**Product:** a small two-wheeled indoor research robot that carries a laptop and a laser scanner.

**Who and why**
- University groups need a ready platform for mapping and navigation work in corridors and labs.
- They repair it themselves and add their own equipment.

**Volume and price**
- 30 a year. A middle-priced product: cost matters, but reliability in a lab matters as much.

**It must carry**
- A 12-inch laptop, 268 x 210 mm, tapering from 39 to 22 mm thick, 1.3 kg, with its own battery. It runs shut and is worked over the network.
- A scanner, 60 x 60 x 87 mm, 0.21 kg, 12 V, with four M3 threads on a 40 mm square. Its 270° view must be level and clear.
- 1.5 kg of other equipment.

**Targets**
- Size: at most 400 mm wide, 460 mm long and 380 mm high.
- Mass: at most 7 kg with laptop and scanner, without the 1.5 kg.
- Speed: at least 0.8 m/s, laden.
- Floors: climbs 1:12 ramps and crosses 10 mm door sills.
- Running time: 1.5 hours on a charge.

**Stopping**
- An emergency stop within easy reach halts the laden robot from full speed within 0.5 m on a level floor, and the robot also brakes when switched off.
- It cuts the drives only; computing and scanning go on.
- It takes a hurried palm blow of 130 N.

**Use and service**
- Dry indoor floors, with dust and carpet fibres.
- The robot's battery is changed without tools.
- A drive is changed with hand tools, without disturbing the other one.

The designer's answer:

**What the brief asks of the wheels**

I plan on 6.8 kg plus 1.5 kg of equipment, so the laden robot weighs 8.3 x 9.81 = 81.4 N. A 1:12 ramp takes 6.8 N of that. Accelerating at 1 m/s² takes 8.3 N, and I allow 2 N for rolling: 17 N in all. For a drop off a sill I let one wheel take twice the laden weight, 163 N.

**Where the weight goes**

Two driven wheels and one swivel caster stand on any floor without springs. The battery decides the balance. Laptop and scanner sit ahead of the axle, and without the battery the robot balances forward of it. A battery over the axle would leave it so. I put the battery, 1.7 kg with its ballast, 159 mm behind the axle, just ahead of the caster's swivel at 190 mm. I estimate that the driven wheels then carry about four fifths of the weight.

The price is a light caster. I estimate that it lifts at 1.9 m/s² of braking, so the controller keeps to 1 m/s². Two acetal skids, 103 mm ahead of the axle and 16 mm above the floor, catch the nose at 9° of pitch. At the foot of a 1:12 ramp the floor rises about 8.4 mm beneath them, so they clear it.

**Where the scanner can see**

On the chassis, the scanner would look out between the deck's posts. On the laptop's lid nothing stands in front of its window, which begins at 291 mm; the lid's highest ribs end at 256 mm. A separate bridge over the laptop would free the lid, but it adds a frame for a laptop that runs shut anyway. I choose the lid. It slopes by 17 mm in 210, or 4.6°, which would send the beam 0.8 m too high at 10 m. A milled wedge under the scanner levels it.

**Two motors on one line**

Each gearmotor with encoder is 80 mm long. Laid on the wheel axis with tails inward, the two leave 12 mm between them and give a 300 mm track, 350 mm over the tyres. Motors side by side with belts would be narrower, but the width is there and belts need tensioning.

A 15 W motor with a 25:1 gearhead gives 26 mN m x 25 x 0.8 = 0.5 N m at its rated 1.6 A, and 1.1 N m at the bridge's 3.3 A limit. Two wheels of 43 mm radius push with 2 x 0.5 / 0.043 = 23 N, against the 17 N needed. At 5,500 rpm the tyre runs at 220 rpm x π x 0.086 = 0.99 m/s.

Mounting the wheel on the gearhead's 6 mm shaft would save parts, but every sill knock would reach the gearhead's bearing. Instead a coupling rated at 2 N m drives an 8 mm stainless stub axle in two 688 bearings, 15 mm apart. The wheel's middle plane is 12.5 mm outside the outer bearing's middle, so the drop bends the axle with 163 x 12.5 / 50.3 = 41 MPa. A sideways slide on one tyre, with 81 N across and 81 N along the axle, bends it more: 81 x (43 + 12.5) / 50.3 = 89 MPa, against a yield of about 205 MPa for 303 stainless. One milled 6061 block holds the motor pilot and both bearing seats on one axis.

**A folded tray for a frame**

A flat 3 mm plate, 198 mm wide, would sag 0.7 mm under 163 N in the middle of the 190 mm between axle and swivel. Two 25 mm side walls alone cut that to 0.04 mm. So the chassis is a folded tray of 5052, and its walls also carry the main switch, charge socket and foam corner guards.

Four 130 mm posts lift a 6061 deck frame. An upright sheet carrier props the frame and holds the controller and driver boards, where their motor-current and encoder plugs can be reached from behind. The power board lies on the floor. A thin deck with air windows stands on the frame under the laptop.

**The blow on the stop button**

Level with the deck, the button would let a palm meet the laptop's lid first. So it stands on two 35 mm standoffs, with its top at 269 mm, about 32 mm above the lid beside it.

Outside the deck's rear corner, 88 mm behind the axle, a blow would bring the robot close to tipping. Over the left tyre, 34 mm behind the axle, it acts only 24 mm outside the line from tyre to caster: 130 x 0.024 = 3.1 N m, against about 6.5 N m from the robot's weight.

The button's 4 mm bracket of 6061 sees 130 x 50 / 4 / (15.8 x 4² / 6) = 39 MPa beside the switch. The 3 mm frame sees about 130 x 71 / (45 x 3² / 6) = 137 MPa at the nearest post. Both are well under the alloy's yield of about 275 MPa. An ear on the frame carries the standoffs and leads the blow into the side rail.

**Making thirty a year**

Thirty sets don't pay for press tools or moulds, with one exception. Sheet pieces are laser-cut and, where needed, folded. Axles, caps, hubs, posts, skids and nylon rims are turned; drive blocks and the scanner's wedge are milled. Folding asks for open corners and one thickness per piece. Turning asks for round pieces with few cross holes.

The exception is the tyre, compression-moulded in natural rubber. Its 70 mm bore stretches over a 72 mm rim, between a flange and a 76 mm bead, without glue.

Motors, couplings, bearings, caster, battery, ballast plate, load strap, switches, connectors, standoffs and screws are bought.

**Power, leads and the stop circuit**

30 W for 1.5 hours takes 45 Wh. A sealed 12 V 5 Ah lead battery would miss that: at 2.5 A it gives only about two thirds of its label, or 40 Wh. A protected lithium iron phosphate battery holds 12.8 V x 5 Ah = 64 Wh. Four cells of 33 x 70 mm side by side take 132 x 70 x 33 mm, so they and their protection fit a case of 151 x 94 x 42 mm.

That battery weighs only about 0.7 kg. A 9 mm steel plate of the same outline, stuck under it, adds 1.0 kg and keeps the robot's balance. The price is a battery made to order, which must come with its UN 38.3 transport test. Its own 14.6 V 2 A charger comes in the box; a charger for lead batteries must not be used. A 7.5 A fuse sits beside the plus terminal.

The stop button's contact feeds two relays, and the controller's watchdog can drop them too. One cuts the bridges' supply; the other puts each motor on 15 ohm, so the robot also brakes when switched off. The relays and resistors belong on the power board and aren't drawn. Logic and scanner have their own branches and stay on.

On each board, every plug differs from the others in kind or number of ways. A drive's two leads end in one plug, 10 x 12 mm in section, which passes an 18 mm grommet.

**Building and servicing it**

Nuts, standoffs, grommets and skids go into the chassis first. Each drive is built on the bench, dowelled and screwed under the floor, and given its wheel. Caster, battery tray, boards, carrier and posts follow, then battery and harness, deck frame, deck, stop, laptop, scanner and load strap.

The battery lies behind the deck's rear edge and lifts straight out once its hook-and-loop strap is open, its push-on terminals are off and the charge lead that crosses it is laid aside. The robot leans on its skids meanwhile. A drive comes away after one plug and four screws.

**Check against the brief**

- Width and height: met, 350 and 339 mm against 400 and 380 mm.
- Length: met, about 410 mm from the deck's front to the strap's tail, of 460 mm allowed.
- Mass: 6.8 kg is an estimate, 6.65 kg for the pieces and 0.15 kg for the leads; to be weighed. The undrawn relays and resistors, the radio stop's receiver and the low sensors must fit into the 0.2 kg that is left.
- Equipment of 1.5 kg: it rides on the lid over the axle. Loose, it could slide off onto a foot, so a 25 mm hook-and-loop strap runs over it and under the deck, through two slots. Drawn to 20 N, the strap pulls down with 40 N in all, but it slants from the lid's edges to equipment that lies further in. At 45 mm high and 60 mm from both edges, 45 / 75 of that, or 24 N, presses on the equipment. At a friction of about 0.3 that holds 0.3 x (15 + 24 + 24) = 18.9 N, against 1.5 x 7 = 10.5 N in the hardest braking that the skids bear. The strap must rise to the equipment by at least 1 in 3, which still holds 0.3 x (15 + 12.6 + 12.6) = 12 N; flatter equipment needs a block under the strap. Whether the laptop's lid bears 15 + 40 = 55 N in a jolt is to be tested. The equipment must stay under 45 mm high or within the scanner's blind rear quarter, and 60 mm clear of the lid's left edge, or a palm meets it before the stop button. The strap covers a sixth of the deck's air windows.
- Speed: met, 0.99 m/s where 0.8 is asked.
- Ramp: met for climbing, 17 N against 23 N. There is no holding brake, and I estimate a creep of 0.2 m/s on 1:12. At that pace it carries only 8.3 x 0.2² / 2 = 0.17 J, so a rubber chock for each tyre and a warning never to leave it loose on a ramp come in its box. Going down, 1 m/s² of braking and the slope's 0.8 come close to the 1.9 that lifts the caster, so on ramps the controller must drive slower and brake more gently; both limits have to be worked out before release.
- Sills of 10 mm: the skids clear them by 6 mm. With four fifths of the weight on the driven wheels, climbing from rest takes 0.8 x 81.4 N x 27.6 mm = 1.8 N m against a 2.2 N m peak. The sill's edge also asks for a friction of 27.6 / 33 = 0.84. Grip and nodding are to be tested; if the tyres slip, their rubber or tread must change.
- Running time: met by calculation, to be tested. The radio stop and low sensors may draw 3 W together: 33 W x 1.5 h = 49.5 Wh of the battery's 64 Wh, which leaves over a fifth of the charge for ageing and for the guess in the 30 W.
- Stopping distance: estimated at 0.4 m, to be tested. This braking is hardest at its start and may drop the nose onto the skids.
- Drives cut alone: planned so in the circuit, to be tested.
- Palm blow: bracket and frame take it by calculation; whether the bought switch bears it and the robot stays on its wheels is to be tested.
- Reach of the stop: missed for a standing person, who must stoop; the button is free from above, behind and the left, but only 269 mm above the floor. A hand-held radio stop must drop both relays too, also when its signal is lost. Its receiver, its place and its way into the relays' feed have to be worked out.
- Level, clear view: met on a level floor. Obstacles below the scan plane, about 300 mm up, go unseen. Feet are among them, and halting short of them is missed: distance sensors low at front and rear must do that and still let the robot drive away. Their kind, number and places have to be worked out. At full speed they must see them from 0.7 m off, 0.49 m for braking at 1 m/s² and the rest for 0.2 s of delay; whether they can tell a foot from a ramp or sill is to be tested.
- Battery and drive changes: met.
- Dust and fibres: to be tested; the bearings have only shields and narrow gaps.
- Price: not costed; makers and suppliers still have to be asked for prices for thirty sets.

Two more points remain. The strap and the scanner must come off before the laptop can be opened. The trailing caster and the charge lead's fuse reach 7 to 12 mm behind the foam guards, so the guards protect the corners and not the whole rear. Backed into a wall, the robot strikes with the fuse first, and the caster also stands out until it has swung round. That stays open: the fuse and the plug below it must move inward and the guards must reach past the caster.

The model below still lacks the radio stop and low sensors. Both hold up its release, for people's safety.

design.py (build123d, millimetres) builds the pieces and their assembly, and ends with product, the parts list, where each made piece names the folder of its shop programs. Its other words: bodies: what moves as one, the first standing still; joins: how the copies of a body hold; joints: a tree, each at 0 in the pose drawn; holds_by: the pair that keeps a setting, or hand, or load; flexible: thin and springy; rolls: how it runs on the floor; cables: drawn only; order: each copy with the way it comes from, and how far; show: about six seconds of the product at work; along: threaded on before the wire is fixed; carries: the load of its use; yearly: how many are made in a year; spec: the ratings, loads, sizes and flows of such a product; drives: what moves each axis; tools: tool points with their payload. Part 1 of 3:

FILE: design.py
"""Two-wheeled research robot that carries a laptop and a laser scanner. It drives toward +y."""

from math import atan, cos, degrees, radians, sin, tan

from build123d import *


# Holes for screws and press-in parts
M3, M3_CLEAR, M3_HEAD_SUNK = 3, 3.4, 6.8
M4, M4_CLEAR = 4, 4.5
M6, M6_CLEAR = 6, 6.6
CLINCH_M3, CLINCH_M4 = 4.2, 5.4  # PEM nuts and standoffs
LEAD_IN = 0.5
RELIEF = 4  # corner notch of a bent piece
SHEET_CORNER = 3  # free corners of walls and lips
EDGE_BREAK = 0.3  # milled on the cut edges of chassis and deck

# Wheels
TRACK = 300
TYRE_D, TYRE_W, TYRE_EDGE = 86, 50, 3
AXLE_Z = TYRE_D / 2
RIM_D, RIM_BORE, RIM_FLANGE_D, RIM_FLANGE_T = 72, 66, 78, 1.5
RIM_IN, RIM_OUT = -TYRE_W / 2 - RIM_FLANGE_T, TYRE_W / 2 - 1  # from the wheel's middle plane
BEAD_D, BEAD_W, BEAD_LEAD_IN = 76, 3, 1.5  # keeps the tyre on, sunk in its outer side
TYRE_STRETCH = 2  # on the diameter; its grip carries about 5 N m
TYRE_BORE = RIM_D - TYRE_STRETCH
WEB_AT, WEB_T = 10, 5
RIM_HOLES, RIM_HOLE_D, RIM_HOLE_CIRCLE = 8, 11, 49
HUB_CIRCLE, HUB_PILOT = 24, 14
HUB_PILOT_D = HUB_PILOT - 0.05
HUB_BOSS_D, HUB_BOSS_L, HUB_FLANGE_D, HUB_FLANGE_T, HUB_PILOT_L = 20, 10, 32, 6, 3
HUB_L = HUB_BOSS_L + HUB_FLANGE_T + HUB_PILOT_L
HUB_X = TRACK / 2 + WEB_AT - HUB_FLANGE_T - HUB_BOSS_L
SET_SCREW_AT = HUB_BOSS_L / 2
HUB_LEAD_IN = 0.3  # small, to leave a face that bears on the axle's collar
KEY_HOLE = 3.4  # lets a 2.5 key through rim, hub and cap to the motor's screws

# Chassis
CHASSIS_T, FLOOR_Z, WALL_H = 3, 65, 33
CHASSIS_HALF, CHASSIS_REAR = 99, -218
CHASSIS_FRONT = 120
LIP_HALF, LIP_REAR, REAR_SIDE_H = 113, -150, 25
WALL_INSET = 2 * CHASSIS_T + RELIEF  # from a corner to the ends of its two walls
FLOOR_TOP = FLOOR_Z + CHASSIS_T
FLOOR_WINDOWS = [(-64, 58, 32, 44), (64, 58, 32, 44), (-50, -159, 40, 64), (50, -159, 40, 64), (0, -138, 40, 40)]  # x, y, sizes
GROMMET_HOLE, GROMMET_BORE, GROMMET_D = 22, 18, 27  # each takes its lead with the plug on
CHARGE_GROMMET, DRIVE_LEADS_X, DRIVE_GROMMET_Y = (-54, -86), 20, -58
GROMMETS = [CHARGE_GROMMET, (DRIVE_LEADS_X, DRIVE_GROMMET_Y), (-DRIVE_LEADS_X, DRIVE_GROMMET_Y)]
PANEL_X, PANEL_Z = 58, 86  # main switch and charge socket in the front wall
ROCKER_CUT, JACK_HOLE = (19.2, 12.9), 8.2

# Skids under the front: clear of the floor and of a 13 mm sill, they land at 9 degrees of pitch, before the laden robot's balance point at 15
SKID_D, SKID_CLEAR, SKID_THREAD = 20, 16, 15
SKIDS = [(-36, 103), (36, 103)]
SKID_L = FLOOR_Z - SKID_CLEAR

# Drive, measured along the axle from the middle of the robot
MOTOR_X = 86  # face of the gearhead
GEAR_D, GEAR_L, CAN_D, CAN_L, ENCODER_L = 32, 27, 28, 42, 11
PILOT_D, MOTOR_CIRCLE, MOTOR_SHAFT_D, MOTOR_SHAFT_L = 14, 26, 6, 17
COUPLING_X, COUPLING_D, COUPLING_L = 92, 19, 25
BEARING_BORE, BEARING_D, BEARING_W, BEARING_PITCH = 8, 16, 5, 15  # 688 ZZ
SEAT_X = 120
NOSE_X = SEAT_X + BEARING_PITCH + BEARING_W
BLOCK_X, BLOCK_END, BLOCK_W, BLOCK_BELOW, NOSE_D = 50, 121, 48, 19, 36
BLOCK_ABOVE = FLOOR_Z - AXLE_Z
SADDLE_T, SADDLE_D, MOTOR_WALL = 15, 34, 5
WINDOW_END, WINDOW_W, WINDOW_ABOVE, WINDOW_R = 118, 36, 15, 4.5
ACCESS_D = 6.5  # the motor's screws pass through the nose
BLOCK_SCREW_X, BLOCK_SCREW_Y, BLOCK_THREAD = (57, 79), 18.5, 10.5
DOWEL_X, DOWEL_D, DOWEL_CLEAR, DOWEL_L, DOWEL_DEPTH = 68, 3, 3.1, 10, 8  # tight in the block, free in the chassis
CAP_T, CAP_BORE, CAP_RECESS_D, CAP_RECESS, CAP_THREAD = 2.5, 11, 14, 0.5, 7
AXLE_X, COLLAR_D, AXLE_END_D = 105, 10.4, BEARING_BORE - 0.03
AXLE_END = HUB_X + HUB_L - 1
CLIP_GROOVE_D, CLIP_T, CLIP_GROOVE_W = 6, 0.7, 0.75  # DIN 6799
AXLE_FLAT, AXLE_FLAT_L, AXLE_THREAD = 3.3, 7, 10
SPACER_D, SPACER_BORE, SPACER_L = 10.4, 8.1, BEARING_PITCH - BEARING_W
OUTER_SPACER_D, OUTER_SPACER_BORE = BEARING_D - 0.1, 14
AXLE_WASHER = (12, 4.3, 1.6)  # DIN 7349

# Caster
CASTER_Y, CASTER_TRAIL, CASTER_D, CASTER_W = -190, 20, 50, 18
CASTER_PLATE, CASTER_HOLES, CASTER_PLATE_T, CASTER_SPACER_T = (48, 38), (36, 24), 2, 3
CASTER_TOP = FLOOR_Z - CASTER_SPACER_T

# Battery, its tray and its strap
BATTERY, BALLAST_T = (151, 94, 51), 9  # the ballast is a steel plate stuck under the battery, within its height
BATTERY_Y = -159
TERMINALS_X, TERMINAL_RECESS = (-64, 52), (20, 20, 7)
TRAY_T, TRAY_H, TRAY_SIDE_L = 2, 18, 24
TRAY_PLAY = 1.5  # a side, for a battery that is 2 over its nominal size
TRAY_FLARE, TRAY_FLARE_ANGLE, TRAY_NOTCH = 8, 30, 3  # the walls' tops lean out and lead the battery in
TRAY_SCREWS, TRAY_EAR = (168, 66), 91
TRAY_WINDOW = (48, 74)
TRAY_HALF_X, TRAY_HALF_Y = (size / 2 + TRAY_PLAY + TRAY_T for size in BATTERY[:2])
PAD, PAD_X = (40, 84, 3), 52
SIDE_PAD, SIDE_PAD_Z = (20, 10, 2), 11  # soft open-cell foam against rattle; about 1 N each, so the battery still sinks in by its weight
TRAY_SLOT_H = TRAY_T + PAD[2]  # level with the battery's underside, so that the strap pulls on the walls
BATTERY_Z = FLOOR_TOP + TRAY_T + PAD[2]
BATTERY_TOP = BATTERY_Z + BATTERY[2]
WEBBING_T, WEBBING_R, STRAP_W = 1, 2, 55
STRAP_LAP, TAPE = 54, (50, 50, 1)  # hook tape on one end and loop tape on the other, which hold about 150 N
STRAP_REAR = BATTERY_Y - TRAY_HALF_Y - WEBBING_T
TAIL_X, TAIL_W, TAIL_TOP = -2, 25, 114
TAB_X, TAB_W, TAB_TOP, TAB_SWEEP = 16, 10, 120, 10
TAIL_STEP, TAIL_KNEE, TAIL_TIP = (-9.5, 103, 99.5), 76, (-29, 48)  # over the rear wall, then clear of the caster

# Foam guards round the rear corners
GUARD_T, GUARD_H, GUARD_CORNER = 10, 35, 4
LEFT_GUARD_REACH, RIGHT_GUARD_REACH = (66, 40), (60, 66)  # along the rear wall and the side wall
GUARD_HUMP, GUARD_HUMP_FLAT, GUARD_HUMP_FOOT = 55, 16, 38

# Posts and decks
POST_D, POST_L, POST_THREAD = 10, 130, 11
POSTS = [(x, y) for y in (-32, 100) for x in (-84, 84)]
FRAME_Z, FRAME_T, DECK_T, STANDOFF_L = FLOOR_TOP + POST_L, 3, 2, 10
DECK_Z = FRAME_Z + STANDOFF_L
DECK_TOP = DECK_Z + DECK_T
DECK_HALF, DECK_REAR, DECK_FRONT, DECK_CORNER = 145, -64, 168, 6
DECK_EAR = (164, -50, 20)  # carries the scanner's supply plugs
DECK_WINDOWS = [(x, y, 84, 78) for y in (6, 100) for x in (-48, 48)]  # air for the laptop
DECK_STANDOFFS = [(x, -58) for x in (-111, -41, 41, 111)] + [(x, y) for y in (40, 116) for x in (-111, 111)]
FRAME_REAR, FRAME_RAIL, FRAME_HALF, FRAME_FRONT = -67, 21, 118, 124
FRAME_GUSSET = 36  # at the right rear corner
FRAME_EAR = (164, 2, 30)  # carries the stop switch and leads a blow on it into the left side rail
FRAME_WINDOWS = [(0, 45, 140, 126), (-92, 34, 18, 106), (92, 34, 18, 106)]

# Stop switch
STOP_AT, STOP_HOLE, MUSHROOM_D, STOP_TRAVEL = (-155, -34), 16.2, 40, 4  # over the left tyre
BRACKET_T, BRACKET_R = 4, 16
BRACKET_SCREWS = [(-155, -59), (-155, -9)]
STOP_POST_D, STOP_POST_L = 8, 35  # lift the button above the laptop's lid
STOP_LEAD_HOLE = 14  # passes the lead with its plug on
STOP_Z = FRAME_Z + FRAME_T + STOP_POST_L + BRACKET_T

# Upright boards and their carrier
BOARD_T, BOARD_H, BOARD_HOLE, BOARD_MARGIN, BOARD_CORNER = 1.6, 78, 3.2, 5, 2
BOARD_Z = 153
CONTROLLER_W, CONTROLLER_X, DRIVER_W, DRIVER_X = 146, -40, 76, 75
CARRIER_Y, CARRIER_T, CARRIER_HALF = -40, 2, 114  # its rear face
BOARD_Y = CARRIER_Y + CARRIER_T - STANDOFF_L
CARRIER_LEG_X, CARRIER_LEG_W, CARRIER_FOOT, CARRIER_FOOT_SCREW = 80, 18, 22, 14
CARRIER_FLANGE_W, CARRIER_FLANGE, CARRIER_FLANGE_SCREWS = 140, 20, (110, 14)
CARRIER_WINDOWS = [(-40, 126, 52), (74, 68, 52)]  # x and sizes
CONVERTER, CONVERTER_AT = (50.8, 25.4, 10.2), (2, 23)  # 2 x 1 inch case
CONVERTER_PIN_D, CONVERTER_PINS = 1.5, [(-4, -1), (-4, 1), (-4, 4), (4, -4), (4, 0), (4, 4)]  # in tenths of an inch
BRIDGE, BRIDGES_AT = (4.9, 3.9, 1.5), [(-5, -4), (9, -4)]  # HSOP-8 behind the board; its pad's vias carry the heat through to the sink
SINK, SINK_AT, SINK_BASE, SINK_FINS, SINK_FIN = (42, 26, 9), (2, -4), 3, 9, 2
SINK_SCREW_PITCH, GAP_PAD_T = 30, 0.5  # each screw stands in place of a fin

# Power board on the floor
POWER_BOARD, POWER_Y, POWER_STANDOFF_L = (110, 70), 58, 12
POWER_Z = FLOOR_Z + POWER_STANDOFF_L

# Plugs: ways, pitch, depth and mated height, as XT30, JST VH and JST XH have them. Each lead has a kind of its own
XT30, VH, XH = (5, 5.2, 20), (3.96, 8.5, 16.5), (2.5, 5.8, 10)
HEAVY_PLUGS = {"Power plug": 2, "Motor supply plug": 3, "Bridge plug": 4, "Motor plug": 5}
LIGHT_PLUGS = {"Two-way plug": 2, "Three-way plug": 3, "Four-way plug": 4, "Five-way plug": 5, "Seven-way plug": 7, "Eight-way plug": 8, "Ten-way plug": 10}
PLUGS = {"Battery inlet": (2, *XT30)} | {name: (ways, *VH) for name, ways in HEAVY_PLUGS.items()} | {name: (ways, *XH) for name, ways in LIGHT_PLUGS.items()}
USB_B_H = 40
# Hole, count, pitch and offset
HEAVY_PINS = {"Battery inlet": (1.8, 2, XT30[0], 0), "USB-B plug": (2.3, 2, 12.04, -1.11)} | {name: (1.7, ways, VH[0], 0) for name, ways in HEAVY_PLUGS.items()}
# Sockets: board, piece, x, y, angle, side (1 with the parts, -1 behind)
SOCKETS = {
    "battery": ("power", "Battery inlet", -18, -27, 180, 1),
    "main switch": ("power", "Power plug", -3, 27, 0, 1),
    "motor supply out": ("power", "Motor supply plug", 0, -27, 0, 1),
    "motor supply in": ("driver", "Motor supply plug", 20, -29, 0, 1),
    "bridges out": ("driver", "Bridge plug", 2, -29, 0, 1),
    "bridges in": ("power", "Bridge plug", 30, -12, 0, 1),
    "motors": ("power", "Motor plug", 30, -27, 0, 1),
    "stop": ("power", "Two-way plug", -36, -27, 0, 1),
    "charge": ("power", "Four-way plug", -36, 28, 0, 1),
    "converter supply out": ("power", "Three-way plug", 36, 30, 0, 1),
    "converter supply in": ("driver", "Three-way plug", 29, 3, 90, -1),
    "scanner": ("driver", "Five-way plug", 29, -12, 90, -1),
    "encoders": ("controller", "Eight-way plug", 66, 2, 90, 1),
    "link out": ("power", "Seven-way plug", -49, 0, 90, 1),
    "link in": ("controller", "Seven-way plug", -34, 14, 0, -1),
    "signals out": ("controller", "Ten-way plug", 34, 20, 0, -1),
    "signals in": ("driver", "Ten-way plug", -29, -5, 90, -1),
    "usb": ("controller", "USB-B plug", -6, 16, 0, -1),
}

# Laptop and scanner
LAPTOP_W, LAPTOP_L, LAPTOP_Y, LAPTOP_THIN, LAPTOP_THICK, LID_T, LAPTOP_CORNER = 268, 210, 60, 22, 39, 6, 6
LID_SLOPE = degrees(atan((LAPTOP_THICK - LAPTOP_THIN) / LAPTOP_L))
BAND_X, BAND_W, BAND_H, BAND_FLANK, BROW_L = 67, 32, 3, 5, 16
HINGE_X, HINGE_D, HINGE_L, HINGE_PIN_D = 100, 11, 30, 4
LAPTOP_PAD, LAPTOP_PADS = (24, 40, 4), (228, 170)
LAPTOP_Z = DECK_TOP + LAPTOP_PAD[2]
USB_A, USB_Z = (10, 12, 4.5), 10  # USB type A: depth, width, height
USB_Y = {"radio": 140, "scanner": 52, "controller": 8, "joypad": 6}
SCANNER_Y, SCANNER_W, SCANNER_CORNER, SCANNER_HOLES = 84, 60, 4, 40
SCANNER_BASE_H, SCANNER_WINDOW_H, SCANNER_HEAD_H, SCANNER_CAP_H, SCANNER_HEAD_W = 39, 24, 14, 10, 54
FOOT_T, FOOT_PAD_T, FOOT_SUNK = 5, 0.8, 0.4  # at the middle of the wedge
LID_Z = LAPTOP_Z + (LAPTOP_THIN + LAPTOP_THICK) / 2 + (SCANNER_Y - LAPTOP_Y) * tan(radians(LID_SLOPE))
SCANNER_Z = LID_Z + FOOT_PAD_T / cos(radians(LID_SLOPE)) + FOOT_T

# Strap round the deck, the laptop and the equipment on its lid
LOAD_STRAP_Y, LOAD_STRAP_W, LOAD_STRAP_HALF = -20, 25, LAPTOP_W / 2 + 0.5
LOAD_SLOT = (4, 28)
LOAD_SLOT_X = LOAD_STRAP_HALF + LOAD_SLOT[0] / 2  # the taut strap bears on the slots' inner edges
LOAD_STRAP_TOP = LID_Z + (LOAD_STRAP_Y - SCANNER_Y) * tan(radians(LID_SLOPE)) + BAND_H / cos(radians(LID_SLOPE))

# Plugs in the harness
BOOT = (16, 20, 11)
CONTACT_GRIP = 0.04  # the spring of a receptacle or a USB shell, drawn into what it presses on
BATTERY_PLUG, BATTERY_PLUG_AT = (11, 16, 9), (-8, -112)
MAIN_FUSE, MAIN_FUSE_X, MAIN_FUSE_Z = (22, 12, 30), -58, 107
DRIVE_PLUG, DRIVE_PLUG_Y = (10, 24, 12), -28
HARNESS_PLUG, HARNESS_PLUG_AT = (16, 16, 24), (88, -138, 82)
SUPPLY_PLUG, SUPPLY_PLUG_X, SUPPLY_PLUGS_Y = (15, 26, 9), 156, (4, -34)
STOP_PLUG, STOP_PLUG_AT = (10, 12, 7), (-103, -59)
FUSE_HOLDER, FUSE_HOLDER_AT = (11, 28), (-52, -234, 91)
CHARGE_PLUG, CHARGE_PLUG_Z = (13, 9, 15), 72
CLIP, CLIP_BORE, CLIP_DROP, CLIPS_Y = (12, 12, 6), 2.2, 3, (-204, -114)  # keep the charge lead off the caster
FERRITE, FERRITE_AT = (14, 30, 4.5), (161, -66, 178)

ON_FLOOR = (Align.CENTER, Align.CENTER, Align.MIN)
HANGING = (Align.CENTER, Align.CENTER, Align.MAX)
CUT = Mode.SUBTRACT


def grid(size_x, size_y, x=0, y=0):
    """The four corners of a hole pattern."""
    return [(x + i * size_x / 2, y + j * size_y / 2) for j in (-1, 1) for i in (-1, 1)]


def circle_of(diameter, count, start=0):
    return [(diameter / 2 * cos(radians(start + 360 * k / count)), diameter / 2 * sin(radians(start + 360 * k / count))) for k in range(count)]


def bent_section(plane, middle_line, thickness, inner_radius):
    """The section of a bent sheet or strap."""
    with BuildSketch(plane) as section:
        with BuildLine():
            FilletPolyline(*middle_line, radius=inner_radius + thickness / 2)
        trace(line_width=thickness)
    return section.sketch


def half_section(*points):
    """Radius and height of a piece that is turned about z."""
    with BuildSketch(Plane.XZ) as section:
        Polygon(*points, align=None)
    return section.sketch


def windows(rows, radius=5):
    with BuildSketch() as cut_outs:
        for x, y, size_x, size_y in rows:
            with Locations((x, y)):
                RectangleRounded(size_x, size_y, radius)
    return cut_outs.sketch


def across_sheet(edges, thickness):
    """The edges that run through a sheet, at its corners."""
    return [edge for edge in edges if abs(edge.length - thickness) < 0.01]


def board_holes(width, height, x=0, y=0):
    return grid(width - 2 * BOARD_MARGIN, height - 2 * BOARD_MARGIN, x, y)


BLOCK_SCREWS = [(x, y) for x in BLOCK_SCREW_X for y in (-BLOCK_SCREW_Y, BLOCK_SCREW_Y)]
DOWELS = [(DOWEL_X, -BLOCK_SCREW_Y), (DOWEL_X, BLOCK_SCREW_Y)]
MOTOR_SCREWS = circle_of(MOTOR_CIRCLE, 4, 45)
CAP_SCREWS = circle_of(MOTOR_CIRCLE, 2)
RIM_SCREWS = circle_of(HUB_CIRCLE, 4, 45)
KEY_HOLES = circle_of(MOTOR_CIRCLE, 4)
CASTER_SCREWS = grid(*CASTER_HOLES, 0, CASTER_Y)
FLOOR_SCREWS = grid(*TRAY_SCREWS, 0, BATTERY_Y) + [(x, CARRIER_Y + CARRIER_T - CARRIER_FOOT_SCREW) for x in (-CARRIER_LEG_X, CARRIER_LEG_X)]
FLANGE_SCREWS = [(side * CARRIER_FLANGE_SCREWS[0] / 2, CARRIER_Y + CARRIER_FLANGE_SCREWS[1]) for side in (-1, 1)]
BOARD_SCREWS = board_holes(CONTROLLER_W, BOARD_H, CONTROLLER_X, BOARD_Z) + board_holes(DRIVER_W, BOARD_H, DRIVER_X, BOARD_Z)
POWER_SCREWS = board_holes(*POWER_BOARD, 0, POWER_Y)
SINK_HOLES = [(side * SINK_SCREW_PITCH / 2, 0) for side in (-1, 1)]
SINK_SCREWS = [(SINK_AT[0] + x, SINK_AT[1] + y) for x, y in SINK_HOLES]


def both_sides(points):
    return [(side * x, y) for side in (1, -1) for x, y in points]


# ---------------------------------------------------------------- frame


def make_chassis():
    """A tray with lips along its sides; origin on its underside, over the middle of the axle."""
    t, mid = CHASSIS_T, CHASSIS_T / 2
    wall_x, lip_z = CHASSIS_HALF - mid, WALL_H - mid
    with BuildPart() as chassis:
        ends = [(CHASSIS_REAR + mid, WALL_H), (CHASSIS_REAR + mid, mid), (CHASSIS_FRONT - mid, mid), (CHASSIS_FRONT - mid, WALL_H)]
        extrude(bent_section(Plane.YZ, ends, t, t), CHASSIS_HALF - WALL_INSET, both=True)
        lipped = [(-LIP_HALF, lip_z), (-wall_x, lip_z), (-wall_x, mid), (wall_x, mid), (wall_x, lip_z), (LIP_HALF, lip_z)]
        extrude(bent_section(Plane.XZ.offset(-LIP_REAR), lipped, t, t), CHASSIS_FRONT - WALL_INSET - LIP_REAR, dir=(0, 1, 0))
        plain = [(-wall_x, REAR_SIDE_H), (-wall_x, mid), (wall_x, mid), (wall_x, REAR_SIDE_H)]
        extrude(bent_section(Plane.XZ.offset(-LIP_REAR), plain, t, t), LIP_REAR - CHASSIS_REAR - WALL_INSET, dir=(0, -1, 0))
        by_x = chassis.edges().group_by(Axis.X)
        wall_ends = chassis.edges().filter_by(Axis.Y).filter_by_position(Axis.Z, WALL_H - 0.01, WALL_H + 0.01)
        side_ends = chassis.edges().filter_by_position(Axis.Z, REAR_SIDE_H - 0.01, REAR_SIDE_H + 0.01).group_by(Axis.Y)[0]
        fillet(across_sheet([*by_x[0], *by_x[-1], *wall_ends, *side_ends], t), SHEET_CORNER)
        extrude(windows(FLOOR_WINDOWS), t, mode=CUT)
        with BuildSketch():
            for places, d in ((both_sides(BLOCK_SCREWS) + POSTS, M4_CLEAR), (both_sides(DOWELS), DOWEL_CLEAR), (CASTER_SCREWS + FLOOR_SCREWS, CLINCH_M4),
                              (POWER_SCREWS, CLINCH_M3), (SKIDS, M6_CLEAR), (GROMMETS, GROMMET_HOLE)):
                with Locations(*places):
                    Circle(d / 2)
        extrude(amount=t, mode=CUT)
        with BuildSketch(Plane.XZ.offset(-CHASSIS_FRONT)):
            with Locations((PANEL_X, PANEL_Z - FLOOR_Z)):
                Rectangle(*ROCKER_CUT)
            with Locations((-PANEL_X, PANEL_Z - FLOOR_Z)):
                Circle(JACK_HOLE / 2)
        extrude(amount=t, mode=CUT)
    return chassis.part


def make_skid():
    """Origin in its tip, which is a half ball."""
    r, c = SKID_D / 2, LEAD_IN
    with BuildPart() as skid:
        with BuildSketch(Plane.XZ):
            with BuildLine():
                Polyline((r, r), (r, SKID_L - c), (r - c, SKID_L), (0, SKID_L), (0, 0))
                RadiusArc((0, 0), (r, r), -r)
            make_face()
        revolve(axis=Axis.Z)
        with Locations((0, 0, SKID_L)):
            Hole(M6 / 2, SKID_THREAD)
    return skid.part


def make_post():
    r, c = POST_D / 2, LEAD_IN
    with BuildPart() as post:
        revolve(half_section((0, 0), (r - c, 0), (r, c), (r, POST_L - c), (r - c, POST_L), (0, POST_L)), Axis.Z)
        with Locations(Plane.XY.offset(POST_L), Plane.XY.reverse()):
            Hole(M4 / 2, POST_THREAD)
    return post.part


def make_board_carrier():
    """Stands on two feet and props the deck frame; origin on the floor, in its rear face."""
    t, mid = CARRIER_T, CARRIER_T / 2
    middle = BOARD_Z - FLOOR_TOP
    with BuildPart() as carrier:
        with BuildSketch(Plane.XZ):
            with Locations((0, middle)):
                RectangleRounded(2 * CARRIER_HALF, BOARD_H + 2, 3)
        extrude(amount=-t)
        foot = [(t - CARRIER_FOOT, mid), (mid, mid), (mid, middle)]
        for x in (-CARRIER_LEG_X, CARRIER_LEG_X):
            extrude(bent_section(Plane.YZ.offset(x), foot, t, t), CARRIER_LEG_W / 2, both=True)
        flange = [(mid, middle), (mid, POST_L - mid), (CARRIER_FLANGE, POST_L - mid)]
        extrude(bent_section(Plane.YZ, flange, t, t), CARRIER_FLANGE_W / 2, both=True)
        extrude(Plane.XZ * windows([(x, middle, w, h) for x, w, h in CARRIER_WINDOWS], 3), -t, mode=CUT)
        with BuildSketch(Plane.XZ):
            with Locations(*[(x, z - FLOOR_TOP) for x, z in BOARD_SCREWS]):
                Circle(CLINCH_M3 / 2)
        extrude(amount=-t, mode=CUT)
        with Locations(*[(x, y - CARRIER_Y, t) for x, y in FLOOR_SCREWS[4:]]):
            Hole(M4_CLEAR / 2, t)
        with Locations(*[(x, y - CARRIER_Y, POST_L) for x, y in FLANGE_SCREWS]):
            Hole(CLINCH_M3 / 2, t)
    return carrier.part


def make_deck_frame():
    rail = FRAME_REAR + FRAME_RAIL
    right = [(DECK_HALF, FRAME_REAR), (DECK_HALF, rail), (FRAME_HALF, rail + FRAME_GUSSET), (FRAME_HALF, FRAME_FRONT)]
    ear_x, ear_front, ear_root = FRAME_EAR
    left = [(-FRAME_HALF, FRAME_FRONT), (-FRAME_HALF, ear_root), (-ear_x, ear_front), (-ear_x, FRAME_REAR)]
    with BuildPart() as frame:
        with BuildSketch() as outline:
            Polygon(*right, *left, align=None)
            fillet(outline.vertices(), DECK_CORNER)
        extrude(amount=FRAME_T)
        extrude(windows(FRAME_WINDOWS), FRAME_T, mode=CUT)
        for places, d in ((POSTS + BRACKET_SCREWS, M4_CLEAR), (DECK_STANDOFFS, CLINCH_M3), (FLANGE_SCREWS, M3_CLEAR), ([STOP_AT], STOP_LEAD_HOLE)):
            with Locations(*places):
                Hole(d / 2)
    return frame.part


def make_deck():
    ear_x, ear_rear, ear_front = DECK_EAR
    with BuildPart() as deck:
        with BuildSketch() as outline:
            Polygon((-DECK_HALF, DECK_REAR), (DECK_HALF, DECK_REAR), (DECK_HALF, ear_rear), (ear_x, ear_rear), (ear_x, ear_front), (DECK_HALF, ear_front),
                    (DECK_HALF, DECK_FRONT), (-DECK_HALF, DECK_FRONT), align=None)
            fillet(outline.vertices(), DECK_CORNER)
        extrude(amount=DECK_T)
        extrude(windows(DECK_WINDOWS, 10), DECK_T, mode=CUT)
        extrude(windows([(x, LOAD_STRAP_Y, *LOAD_SLOT) for x in (-LOAD_SLOT_X, LOAD_SLOT_X)], 1.5), DECK_T, mode=CUT)
        with Locations(*DECK_STANDOFFS):
            Hole(M3_CLEAR / 2)
    return deck.part


def make_switch_bracket():
    """Origin under the middle of the stop switch."""
    screws = [(x - STOP_AT[0], y - STOP_AT[1]) for x, y in BRACKET_SCREWS]
    with BuildPart() as bracket:
        with BuildSketch():
            Circle(BRACKET_R)
            SlotCenterToCenter(screws[1][1] - screws[0][1], 14, rotation=90)
        extrude(amount=BRACKET_T)
        Hole(STOP_HOLE / 2)
        with Locations(*screws):
            Hole(M4_CLEAR / 2)
    return bracket.part


def guard(side, reach, hump):
    """A foam strip wrapped round a rear corner; origin at the walls' outer corner, level with the floor's underside."""
    along_rear, along_side = reach
    mid = GUARD_T / 2
    with BuildPart() as strip:
        line = [(-side * along_rear, -mid), (side * mid, -mid), (side * mid, along_side)]
        extrude(bent_section(Plane.XY, line, GUARD_T, GUARD_T), hump, dir=(0, 0, 1))
        for plane, way, length in ((Plane.XZ, -side, along_rear), (Plane.YZ, 1, along_side)):
            foot = min(GUARD_HUMP_FOOT, length - GUARD_CORNER)
            top = [(length, GUARD_H), (foot, GUARD_H), (GUARD_HUMP_FLAT, hump)] if hump > GUARD_H and foot == GUARD_HUMP_FOOT else [(length, GUARD_H), (GUARD_HUMP_FLAT, hump)]
            with BuildSketch(plane) as trim:
                Rectangle(2 * length + 2, 2 * hump + 2)
                with BuildSketch(mode=CUT) as kept:
                    Polygon(*[(way * u, v) for u, v in [(-length - 1, -hump - 1), (GUARD_T, -hump - 1), (GUARD_T, 0), (length, 0), *top, (-length - 1, hump)][::way]], align=None)
                    fillet([v for v in kept.vertices() if way * v.X > GUARD_T], GUARD_CORNER)
            extrude(amount=GUARD_T + 1, both=True, mode=CUT)
    return strip.part


def make_left_guard():
    return guard(-1, LEFT_GUARD_REACH, GUARD_HUMP)


def make_right_guard():
    return guard(1, RIGHT_GUARD_REACH, GUARD_H)


# ---------------------------------------------------------------- drive and wheel


def make_drive_block():
    """Motor pilot and both bearing seats on one axis; origin on that axis, at the middle of the robot."""
    with BuildPart() as block:
        with BuildSketch(Plane.YZ.offset(BLOCK_X)):
            with Locations((0, -BLOCK_BELOW)):
                Rectangle(BLOCK_W, BLOCK_BELOW + BLOCK_ABOVE, align=(Align.CENTER, Align.MIN))
        extrude(amount=BLOCK_END - BLOCK_X)
        with BuildSketch(Plane.YZ.offset(BLOCK_END)):
            Circle(NOSE_D / 2)
        extrude(amount=NOSE_X - BLOCK_END)
        with BuildSketch(Plane.YZ.offset(BLOCK_X)):  # saddle over the gearhead
            Circle(SADDLE_D / 2)
            with Locations((0, BLOCK_ABOVE - SADDLE_T)):
                Rectangle(BLOCK_W, 2 * BLOCK_BELOW, align=(Align.CENTER, Align.MAX))
        extrude(amount=MOTOR_X - BLOCK_X, mode=CUT)
        with BuildSketch(Plane.XY.offset(WINDOW_ABOVE)):  # room for the coupling, open below
            with Locations((MOTOR_X + MOTOR_WALL, 0)):
                RectangleRounded(WINDOW_END - MOTOR_X - MOTOR_WALL, WINDOW_W, WINDOW_R, align=(Align.MIN, Align.CENTER))
        extrude(amount=-WINDOW_ABOVE - BLOCK_BELOW, mode=CUT)
        with Locations(Plane.YZ.offset(NOSE_X)):
            CounterSinkHole(BEARING_D / 2, BEARING_D / 2 + LEAD_IN, NOSE_X - SEAT_X, 90)
            Hole(PILOT_D / 2, NOSE_X - MOTOR_X)
            with Locations(*MOTOR_SCREWS):
                Hole(ACCESS_D / 2, NOSE_X - WINDOW_END + WINDOW_R)
                Hole(M3_CLEAR / 2, NOSE_X - MOTOR_X)
            with Locations(*CAP_SCREWS):
                Hole(M3 / 2, CAP_THREAD)
        with Locations(Plane(origin=(MOTOR_X, 0, 0), z_dir=(-1, 0, 0))):
            Cone(PILOT_D / 2, PILOT_D / 2 + LEAD_IN, LEAD_IN, align=HANGING, mode=CUT)
        with Locations(Plane.XY.offset(BLOCK_ABOVE)):
            with Locations(*BLOCK_SCREWS):
                Hole(M4 / 2, BLOCK_THREAD)
            with Locations(*DOWELS):
                Hole(DOWEL_D / 2, DOWEL_DEPTH)
    return block.part


def make_stub_axle():
    """Along z, from the end in the coupling."""
    r, c = BEARING_BORE / 2, LEAD_IN
    seat, collar, hub, end = (x - AXLE_X for x in (SEAT_X, NOSE_X, HUB_X, AXLE_END))
    with BuildPart() as axle:
        revolve(half_section((0, 0), (r - c, 0), (r, c), (r, seat - CLIP_GROOVE_W), (CLIP_GROOVE_D / 2, seat - CLIP_GROOVE_W), (CLIP_GROOVE_D / 2, seat),
                             (r, seat), (r, collar), (COLLAR_D / 2, collar), (COLLAR_D / 2, hub), (AXLE_END_D / 2, hub), (AXLE_END_D / 2, end - c),
                             (AXLE_END_D / 2 - c, end), (0, end)), Axis.Z)
        with BuildSketch(Plane.YZ.offset(AXLE_FLAT)):  # flat for the hub's set screw
            with Locations((0, hub + SET_SCREW_AT)):
                Rectangle(BEARING_BORE, AXLE_FLAT_L)
        extrude(amount=r, mode=CUT)
        with Locations((0, 0, end)):
            Hole(M4 / 2, AXLE_THREAD)
    return axle.part


def make_bearing_spacer():
    with BuildPart() as spacer:
        Cylinder(SPACER_D / 2, SPACER_L, align=ON_FLOOR)
        Hole(SPACER_BORE / 2)
    return spacer.part


def make_outer_spacer():
    """Keeps the outer rings apart, between the seat's shoulder and the cap."""
    with BuildPart() as spacer:
        Cylinder(OUTER_SPACER_D / 2, SPACER_L, align=ON_FLOOR)
        Hole(OUTER_SPACER_BORE / 2)
    return spacer.part


def make_bearing_cap():
    """Bears on the outer ring only; its narrow gap round the collar keeps fibres out."""
    r = NOSE_D / 2
    with BuildPart() as cap:
        revolve(half_section((CAP_RECESS_D / 2, 0), (r, 0), (r, CAP_T), (CAP_BORE / 2, CAP_T), (CAP_BORE / 2, CAP_RECESS), (CAP_RECESS_D / 2, CAP_RECESS)), Axis.Z)
        with Locations(*CAP_SCREWS):
            Hole(M3_CLEAR / 2)
        with Locations(*MOTOR_SCREWS):
            Hole(KEY_HOLE / 2)
    return cap.part


def make_hub():
    bore, boss, flange, pilot, c = BEARING_BORE / 2, HUB_BOSS_D / 2, HUB_FLANGE_D / 2, HUB_PILOT_D / 2, LEAD_IN
    face = HUB_BOSS_L + HUB_FLANGE_T
    with BuildPart() as hub:
        revolve(half_section((bore + HUB_LEAD_IN, 0), (boss - c, 0), (boss, c), (boss, HUB_BOSS_L), (flange, HUB_BOSS_L), (flange, face), (pilot, face),
                             (pilot, HUB_L - c), (pilot - c, HUB_L), (bore, HUB_L), (bore, HUB_LEAD_IN)), Axis.Z)
        with Locations(*[(x, y, face) for x, y in RIM_SCREWS]):
            Hole(M3 / 2, HUB_FLANGE_T)
        with Locations(*KEY_HOLES):
            Hole(KEY_HOLE / 2)
        with BuildSketch(Plane.YZ):
            with Locations((0, SET_SCREW_AT)):
                Circle(M4 / 2)
        extrude(amount=boss, mode=CUT)
    return hub.part


def make_rim():
    """Origin in the wheel's middle plane, z outward."""
    r, bead, bore, pilot, c = RIM_D / 2, BEAD_D / 2, RIM_BORE / 2, HUB_PILOT / 2, LEAD_IN
    with BuildPart() as rim:
        revolve(half_section((bore, RIM_IN), (RIM_FLANGE_D / 2, RIM_IN), (RIM_FLANGE_D / 2, -TYRE_W / 2), (r, -TYRE_W / 2), (r, RIM_OUT - BEAD_W), (bead, RIM_OUT - BEAD_W),
                             (bead, RIM_OUT - BEAD_LEAD_IN), (bead - BEAD_LEAD_IN, RIM_OUT), (bore, RIM_OUT), (bore, WEB_AT + WEB_T), (pilot, WEB_AT + WEB_T),
                             (pilot, WEB_AT + c), (pilot + c, WEB_AT), (bore, WEB_AT)), Axis.Z)
        with Locations(*RIM_SCREWS):
            Hole(M3_CLEAR / 2)
        with Locations(*KEY_HOLES):
            Hole(KEY_HOLE / 2)
        with PolarLocations(RIM_HOLE_CIRCLE / 2, RIM_HOLES, 180 / RIM_HOLES):
            Hole(RIM_HOLE_D / 2)
    return rim.part


def make_tyre():
    """Its bore is drawn as moulded, smaller than the rim that it grips."""
    with BuildPart() as tyre:
        with BuildSketch(Plane.XZ) as section:
            with Locations((TYRE_BORE / 2, 0)):
                Rectangle((TYRE_D - TYRE_BORE) / 2, TYRE_W, align=(Align.MIN, Align.CENTER))
            fillet(section.vertices().group_by(Axis.X)[-1], TYRE_EDGE)
        revolve(axis=Axis.Z)
        with Locations((0, 0, RIM_OUT - BEAD_W)):
            Cylinder(BEAD_D / 2, TYRE_W, align=ON_FLOOR, mode=CUT)
    return tyre.part


def make_caster_spacer():
    with BuildPart() as spacer:
        with BuildSketch():
            RectangleRounded(*CASTER_PLATE, 4)
        extrude(amount=CASTER_SPACER_T)
        with GridLocations(*CASTER_HOLES, 2, 2):
            Hole(M4_CLEAR / 2)
    return spacer.part


# ---------------------------------------------------------------- battery holder


def make_battery_tray():
    """Four flared walls, four ears for screws, and a slot and a notch in the front and rear walls for the strap."""
    t, mid = TRAY_T, TRAY_T / 2
    flat_x, flat_y = TRAY_HALF_X - 2 * t - RELIEF, TRAY_HALF_Y - 2 * t - RELIEF
    out, top = TRAY_FLARE * sin(radians(TRAY_FLARE_ANGLE)), TRAY_H + TRAY_FLARE * cos(radians(TRAY_FLARE_ANGLE))
    with BuildPart() as tray:
        for plane, wall, half_length in ((Plane.YZ, TRAY_HALF_Y - mid, flat_x), (Plane.XZ, TRAY_HALF_X - mid, TRAY_SIDE_L / 2)):
            line = [(-wall - out, top), (-wall, TRAY_H), (-wall, mid), (wall, mid), (wall, TRAY_H), (wall + out, top)]
            extrude(bent_section(plane, line, t, t), half_length, both=True)
        with BuildSketch(Plane.XY.offset(TRAY_H - TRAY_NOTCH)):
            Rectangle(STRAP_W + 2, 2 * (TRAY_HALF_Y + out))
        extrude(amount=top, mode=CUT)
        fillet(across_sheet(tray.edges().filter_by_position(Axis.Z, top - 0.01, top + 0.01), t), SHEET_CORNER)
        with BuildSketch():
            with GridLocations(0, TRAY_SCREWS[1], 1, 2):
                RectangleRounded(2 * TRAY_EAR, 2 * flat_y - TRAY_SCREWS[1], 3)
        extrude(amount=t)
        with BuildSketch():
            with GridLocations(0, 2 * TRAY_HALF_Y, 1, 2):
                Rectangle(STRAP_W + 2, 2 * (TRAY_HALF_Y - flat_y) - RELIEF)
        extrude(amount=TRAY_SLOT_H, mode=CUT)
        with BuildSketch():
            with Locations((0, (CASTER_Y - BATTERY_Y) / 2)):
                RectangleRounded(*TRAY_WINDOW, 3)
        extrude(amount=t, mode=CUT)
        with GridLocations(*TRAY_SCREWS, 2, 2):
            Hole(M4_CLEAR / 2)
    return tray.part


def make_battery_pad():
    with BuildPart() as pad:
        with BuildSketch():
            RectangleRounded(*PAD[:2], 3)
        extrude(amount=PAD[2])
    return pad.part


def make_side_pad():
    with BuildPart() as pad:
        with BuildSketch():
            RectangleRounded(*SIDE_PAD[:2], 2)
        extrude(amount=SIDE_PAD[2])
    return pad.part


def make_battery_strap():
    """Runs under the tray's front and rear walls and over the battery, which it draws down on the pads so that it can't slide; its ends lap over their tapes. Origin under the battery."""
    mid = WEBBING_T / 2
    y, top, bottom = TRAY_HALF_Y + mid, BATTERY[2] + mid, -WEBBING_R - mid
    lap = top + WEBBING_T + 2 * TAPE[2]
    with BuildPart() as strap:
        line = [(-STRAP_LAP / 2, top), (y, top), (y, bottom), (-y, bottom), (-y, lap), (STRAP_LAP / 2, lap)]
        extrude(bent_section(Plane.YZ, line, WEBBING_T, WEBBING_R), STRAP_W / 2, both=True)
    return strap.part


def tail_line(top):
    """Side view of a length of webbing that is sewn to the strap and hangs over the rear wall."""
    out, upper, lower = TAIL_STEP
    return [(-WEBBING_T / 2, top), (-WEBBING_T / 2, upper), (out, lower), (out, TAIL_KNEE), TAIL_TIP]


def make_strap_tail():
    with BuildPart() as tail:
        extrude(bent_section(Plane.YZ, tail_line(TAIL_TOP), WEBBING_T, WEBBING_R), TAIL_W / 2, both=True)
    return tail.part


def make_pull_tab():
    """Its hanging end sweeps to the right."""
    half, start, end = TAB_W / 2, TAIL_KNEE - 3, TAIL_TIP[1] - 2
    with BuildPart() as tab:
        extrude(bent_section(Plane.YZ, tail_line(TAB_TOP), WEBBING_T, WEBBING_R), TAB_W + TAB_SWEEP, both=True)
        with BuildSketch(Plane.XZ):
            Polygon((-half, TAB_TOP), (-half, start), (TAB_SWEEP - half, end), (TAB_SWEEP + half + 2, end), (half, start), (half, TAB_TOP), align=None)
        extrude(amount=-2 * TAIL_TIP[0], mode=Mode.INTERSECT)
    return tab.part


# ---------------------------------------------------------------- scanner foot, boards, heat sink


def foot_thickness(y):
    return FOOT_T - y * tan(radians(LID_SLOPE))


def make_scanner_foot():
    """A wedge that levels the scan plane on the sloping lid; origin in its top face."""
    with BuildPart() as foot:
        with BuildSketch():
            RectangleRounded(SCANNER_W, SCANNER_W, SCANNER_CORNER)
        extrude(amount=-2 * FOOT_T)
        split(bisect_by=Plane.XY.offset(-FOOT_T).rotated((LID_SLOPE, 0, 0)), keep=Keep.TOP)
        for x, y in grid(SCANNER_HOLES, SCANNER_HOLES):
            with Locations(Plane(origin=(x, y, FOOT_SUNK - 1 - foot_thickness(y)), z_dir=(0, 0, -1))):
                CounterSinkHole(M3_CLEAR / 2, M3_HEAD_SUNK / 2 + 1, 2 * FOOT_T, 90)
    return foot.part


def bare_board(name, width, height):
    """With its screw holes and the holes of its heavy pins."""
    with BuildPart() as board:
        with BuildSketch():
            RectangleRounded(width, height, BOARD_CORNER)
        extrude(amount=BOARD_T)
        with Locations(*board_holes(width, height)):
            Hole(BOARD_HOLE / 2)
        for on, piece, x, y, *_ in SOCKETS.values():
            if on == name and piece in HEAVY_PINS:
                d, count, pitch, off_centre = HEAVY_PINS[piece]
                with Locations((x, y + off_centre)), GridLocations(pitch, 0, count, 1):
                    Hole(d / 2)
        if name == "driver":
            with Locations(CONVERTER_AT), Locations(*[(2.54 * x, 2.54 * y) for x, y in CONVERTER_PINS]):
                Hole(CONVERTER_PIN_D / 2)
            with Locations(*SINK_SCREWS):
                Hole(BOARD_HOLE / 2)
    return board.part


def make_controller_board():
    return bare_board("controller", CONTROLLER_W, BOARD_H)


def make_driver_board():
    return bare_board("driver", DRIVER_W, BOARD_H)


def make_power_board():
    return bare_board("power", *POWER_BOARD)


def make_heat_sink():
    width, length, height = SINK
    pitch = (width - SINK_FIN) / (SINK_FINS - 1)
    fins = [(pitch * (k - (SINK_FINS - 1) / 2), 0) for k in range(SINK_FINS)]
    with BuildPart() as sink:
        with BuildSketch(Plane.XZ):
            Rectangle(width, SINK_BASE, align=(Align.CENTER, Align.MIN))
            with Locations(*[fin for fin in fins if fin not in SINK_HOLES]):
                Rectangle(SINK_FIN, height, align=(Align.CENTER, Align.MIN))
        extrude(amount=length / 2, both=True)
        with Locations(*SINK_HOLES):
            Hole(M3_CLEAR / 2)
    return sink.part


def make_gap_pad():
    """Lies flat between the sink and the board's copper land."""
    with BuildPart() as pad:
        with BuildSketch():
            RectangleRounded(*SINK[:2], 1)
        extrude(amount=GAP_PAD_T)
        with Locations(*SINK_HOLES):
            Hole(M3_CLEAR / 2)
    return pad.part


# ---------------------------------------------------------------- standard parts

CAP_HEAD = {3: (5.5, 3, 2.5), 4: (7, 4, 3)}  # ISO 4762: head, height, key
BUTTON_HEAD = {3: (5.7, 1.65, 2), 4: (7.6, 2.2, 2.5), 6: (10.5, 3.3, 4)}  # ISO 7380


def shank(d, length):
    return [(0, -length), (0.38 * d, -length), (d / 2, 0.12 * d - length)]


def screw(section, top, key, depth):
    with BuildPart() as piece:
        revolve(section, Axis.Z)
        with BuildSketch(Plane.XY.offset(top)):
            RegularPolygon(key / 2, 6, major_radius=False)
        extrude(amount=-depth, mode=CUT)
    return piece.part


def make_socket_screw(d, length):
    head, height, key = CAP_HEAD[d]
    return screw(half_section(*shank(d, length), (d / 2, 0), (head / 2, 0), (head / 2, 0.9 * height), (0.45 * head, height), (0, height)), height, key, 0.55 * height)


def make_button_screw(d, length):
    head, height, key = BUTTON_HEAD[d]
    with BuildSketch(Plane.XZ) as section:
        with BuildLine():
            Polyline((0.6 * key, height), (0, height), *shank(d, length), (d / 2, 0), (head / 2, 0), (head / 2, 0.15 * height))
            RadiusArc((head / 2, 0.15 * height), (0.6 * key, height), -0.55 * head)
        make_face()
    return screw(section.sketch, height, key, 0.6 * height)


def make_sunk_screw(length):
    """ISO 10642 M3."""
    return screw(half_section(*shank(M3, length), (M3 / 2, -1.86), (3.36, 0), (0, 0)), 0, 2, 1.3)


def make_set_screw(length):
    """ISO 4026 M4."""
    return screw(half_section(*shank(M4, length), (M4 / 2, 0), (0, 0)), 0, 2, 2)


def ring(outside, bore, height):
    with BuildPart() as piece:
        Cylinder(outside / 2, height, align=ON_FLOOR)
        Hole(bore / 2)
    return piece.part


def make_clinch_nut(d):
    body, height, hole = {3: (6.3, 1.5, CLINCH_M3), 4: (7.9, 2, CLINCH_M4)}[d]
    with BuildPart() as nut:
        revolve(half_section((d / 2, -0.9), (hole / 2, -0.9), (hole / 2, 0), (body / 2, 0), (body / 2, height), (d / 2, height)), Axis.Z)
    return nut.part


def make_dowel():
    with BuildPart() as dowel:
        Cylinder(DOWEL_D / 2, DOWEL_L, align=ON_FLOOR)
        chamfer(dowel.edges().filter_by(GeomType.CIRCLE), 0.3)
    return dowel.part


def make_circlip():
    with BuildPart() as clip:
        with BuildSketch():
            Circle(6)
            Circle(CLIP_GROOVE_D / 2, mode=CUT)
            Rectangle(6, 5.3, align=(Align.MIN, Align.CENTER), mode=CUT)
        extrude(amount=CLIP_T)
    return clip.part


def make_outer_ring():
    """With its shields, which lie 0.3 behind the faces."""
    r, w = BEARING_D / 2, BEARING_W
    with BuildPart() as outer:
        revolve(half_section((6.8, 0), (r, 0), (r, w), (6.8, w), (6.8, w - 0.3), (5.4, w - 0.3), (5.4, 0.3), (6.8, 0.3)), Axis.Z)
    return outer.part


def make_nut(d, flats, height):
    with BuildPart() as nut:
        with BuildSketch():
            RegularPolygon(flats / 2, 6, major_radius=False)
        extrude(amount=height)
        Hole(d / 2)
    return nut.part


def make_lock_nut():
    """ISO 10511 M3."""
    with BuildPart() as nut:
        with BuildSketch():
            RegularPolygon(2.75, 6, major_radius=False)
        extrude(amount=2.4)
        with Locations((0, 0, 2.4)):
            Cylinder(2.6, 1.5, align=ON_FLOOR)
        fillet(nut.edges().sort_by(Axis.Z)[-1], 0.6)
        Hole(M3 / 2)
    return nut.part


def make_grommet():
    bore, groove, r, t = GROMMET_BORE / 2, GROMMET_HOLE / 2, GROMMET_D / 2, CHASSIS_T
    with BuildPart() as grommet:
        revolve(half_section((bore, -1.5), (r - 1, -1.5), (r, 0), (groove, 0), (groove, t), (r, t), (r - 1, t + 1.5), (bore, t + 1.5)), Axis.Z)
    return grommet.part


def make_main_switch():
    with BuildPart() as switch:
        Box(19, 12.7, 11, align=HANGING)
        Box(21, 15, 2, align=ON_FLOOR)
        with BuildSketch(Plane.XZ):
            Polygon((-8.3, 2), (8.3, 2), (8.3, 5), (0, 3.2), (-8.3, 3), align=None)
        extrude(amount=5, both=True)
        with Locations((-3.5, 0, -11), (3.5, 0, -11)):
            Box(0.8, 4.8, 6, align=HANGING)
    return switch.part


def make_charge_socket():
    with BuildPart() as socket:
        revolve(half_section((0, -13), (3.25, -13), (3.25, -8), (4, -8), (4, 0), (5, 0), (5, 2), (2.85, 2), (2.85, -7), (1, -7), (1, 1), (0, 1)), Axis.Z)
    return socket.part


# ---------------------------------------------------------------- bought units


def make_gearhead():
    """Origin in its face, shaft along z."""
    with BuildPart() as head:
        Cylinder(GEAR_D / 2, GEAR_L, align=HANGING)
        chamfer(head.edges().filter_by(GeomType.CIRCLE), LEAD_IN)
        Cylinder((PILOT_D - 0.03) / 2, 2, align=ON_FLOOR)
        with Locations((0, 0, 2)):
            Hole((MOTOR_SHAFT_D + 0.06) / 2, 12)
        with Locations(*MOTOR_SCREWS):
            Hole(M3 / 2, 7)
    return head.part


def make_motor_can():
    with BuildPart() as can:
        with Locations((0, 0, -GEAR_L)):
            Cylinder(CAN_D / 2, CAN_L, align=HANGING)
        with Locations((0, 0, 5 - GEAR_L - CAN_L)):  # brush leads
            Box(CAN_D + 6, 8, 7)
    return can.part


def make_encoder():
    with BuildPart() as encoder:
        with Locations((0, 0, -GEAR_L - CAN_L)):
            Cylinder(CAN_D / 2, ENCODER_L, align=HANGING)
        fillet(encoder.edges().sort_by(Axis.Z)[0], 1.5)
        with Locations((0, 0, -GEAR_L - CAN_L - ENCODER_L / 2)):
            Box(CAN_D + 6, 12, 6)
    return encoder.part


def make_gear_shaft():
    with BuildPart() as shaft:
        with Locations((0, 0, -10)):
            Cylinder(MOTOR_SHAFT_D / 2, MOTOR_SHAFT_L + 10, align=ON_FLOOR)
        chamfer(shaft.edges().sort_by(Axis.Z)[-1], 0.3)
        with Locations((2.5, 0, MOTOR_SHAFT_L)):
            Box(1, MOTOR_SHAFT_D, 12, align=(Align.MIN, Align.CENTER, Align.MAX), mode=CUT)
    return shaft.part


def make_coupling():
    """Slit beam coupling with a clamp screw at each end."""
    with BuildPart() as coupling:
        Cylinder(COUPLING_D / 2, COUPLING_L, align=ON_FLOOR)
        chamfer(coupling.edges().filter_by(GeomType.CIRCLE), LEAD_IN)
        Hole(MOTOR_SHAFT_D / 2)
        with Locations((0, 0, COUPLING_L)):
            Hole(BEARING_BORE / 2, COUPLING_L / 2)
        for k, z in enumerate((8, 11, 14, 17)):
            with Locations(Location((0, 0, z), (0, 0, 90 * k)) * Pos(5.5, 0)):
                Box(COUPLING_D, COUPLING_D, 0.6, align=(Align.MAX, Align.CENTER, Align.CENTER), mode=CUT)
        with Locations(*[Plane(origin=(6.3, -2.5, z), z_dir=(0, -1, 0)) for z in (3.8, COUPLING_L - 3.8)]):
            Cylinder(2.4, 8, align=ON_FLOOR, mode=CUT)
            Cylinder(2.2, 2.5, align=ON_FLOOR)
    return coupling.part


def make_caster_plate():
    """Origin on the floor, on the swivel axis."""
    with BuildPart() as plate:
        with BuildSketch(Plane.XY.offset(CASTER_TOP)):
            RectangleRounded(*CASTER_PLATE, 4)
            with GridLocations(*CASTER_HOLES, 2, 2):
                Circle(M4_CLEAR / 2, mode=CUT)
        extrude(amount=-CASTER_PLATE_T)
        revolve(half_section((0, 51.2), (6, 51.2), (6, 52.9), (3.95, 52.9), (3.95, 57), (15, 57), (16, 58), (16, 60), (0, 60)), Axis.Z)  # raceway and king pin
    return plate.part

def make_caster_fork():
    axle = (-CASTER_TRAIL, CASTER_D / 2)
    with BuildPart() as fork:
        with BuildSketch(Plane.YZ) as cheek:
            Polygon((-15, 55), (axle[0] - 8, axle[1] - 7), (axle[0] + 4, axle[1] - 7), (11, 46), (11, 55), align=None)
            fillet(cheek.vertices().group_by(Axis.Y)[0], 5)
        extrude(amount=CASTER_W / 2 + 3, both=True)
        with Locations((0, 0, 53)):
            Box(CASTER_W + 1, 80, 53, align=HANGING, mode=CUT)
        revolve(half_section((0, 53), (15, 53), (16, 54), (16, 56), (15, 57), (0, 57)), Axis.Z)
        Hole(4)
        with Locations(Plane.YZ * Pos(*axle)):
            Cylinder(2.95, CASTER_W + 8)
    return fork.part


def make_caster_wheel():
    with BuildPart() as wheel:
        Cylinder(CASTER_D / 2, CASTER_W)
        fillet(wheel.edges().filter_by(GeomType.CIRCLE), 4)
        with BuildSketch(Plane.XY.offset(CASTER_W / 2), Plane.XY.offset(-CASTER_W / 2)):
            Circle(17)
            Circle(7, mode=CUT)
        extrude(amount=3, both=True, mode=CUT)
        Cylinder(6, CASTER_W + 0.8)
        Hole(3)
    return wheel.part


def make_battery():
    width, depth, height = BATTERY
    with BuildPart() as battery:
        Box(*BATTERY, align=ON_FLOOR)
        fillet(battery.edges().filter_by(Axis.Y), 2)
        with BuildSketch(Plane.XZ.offset(14 - depth / 2)):  # seam of the lid
            with Locations((0, height / 2)):
                Rectangle(width + 2, height + 2)
                RectangleRounded(width - 1, height - 1, 1.5, mode=CUT)
        extrude(amount=0.8, mode=CUT)
        for x in TERMINALS_X:
            with Locations((x, depth / 2, height)):
                Box(*TERMINAL_RECESS, align=(Align.CENTER, Align.MAX, Align.MAX), mode=CUT)
            with Locations((x, depth / 2 - TERMINAL_RECESS[1] / 2, height - TERMINAL_RECESS[2])):
                Box(4.8, 0.8, 6.4, align=ON_FLOOR)  # Faston 187 blade
        Box(width, depth, BALLAST_T, align=ON_FLOOR, mode=CUT)  # the ballast's place
    return battery.part


def make_terminal_boot():
    with BuildPart() as boot:
        Box(*BOOT, align=ON_FLOOR)
        fillet(boot.edges().group_by(Axis.Z)[-1], 2)
        Box(4.8, 0.8 - CONTACT_GRIP, 7, align=ON_FLOOR, mode=CUT)
    return boot.part


LID_PLANE = Plane.XY.offset((LAPTOP_THIN + LAPTOP_THICK) / 2).rotated((LID_SLOPE, 0, 0))
HINGES = [Plane.YZ.offset(x) * Pos((LAPTOP_L - HINGE_D) / 2, LAPTOP_THICK - LID_T - HINGE_PIN_D) for x in (-HINGE_X, HINGE_X)]


def make_laptop_base():
    """Origin in the middle of its underside; the hinge is at +y."""
    with BuildPart() as base:
        with BuildSketch():
            RectangleRounded(LAPTOP_W, LAPTOP_L, LAPTOP_CORNER)
        extrude(amount=LAPTOP_THICK)
        split(bisect_by=LID_PLANE.offset(-LID_T), keep=Keep.BOTTOM)
        chamfer(base.edges().group_by(Axis.Z)[0], 2.5)
        chamfer(base.faces().sort_by(Axis.Z)[-1].edges(), 0.8)
        for name, y in USB_Y.items():
            with Locations(((-1 if name == "joypad" else 1) * LAPTOP_W / 2, y - LAPTOP_Y, USB_Z)):
                Box(2 * USB_A[0], *USB_A[1:], mode=CUT)
        with BuildSketch(Plane.XZ.offset(LAPTOP_L / 2)):  # switches, lamps and card slots in the thin edge
            with Locations((-36, 8), (2, 8)):
                RectangleRounded(6, 5, 1)
            with Locations((-17, 9)):
                with GridLocations(5, 0, 5, 1):
                    Rectangle(2.5, 3.5)
            with Locations((-112, 9), (-78, 9)):
                SlotOverall(24, 3)
            with Locations((66, 11)):
                SlotOverall(110, 1.5)
        extrude(amount=-2, mode=CUT)
        with BuildSketch(Plane.YZ.offset(-LAPTOP_W / 2)):  # vents
            with Locations((55, 13)):
                with GridLocations(5, 0, 10, 1):
                    SlotOverall(12, 2, rotation=90)
        extrude(amount=3, mode=CUT)
        with Locations(*HINGES):
            Box(HINGE_D + 1, HINGE_D + 1, HINGE_L + 0.4, mode=CUT)
            Cylinder(HINGE_PIN_D / 2, HINGE_L + 2)
    return base.part
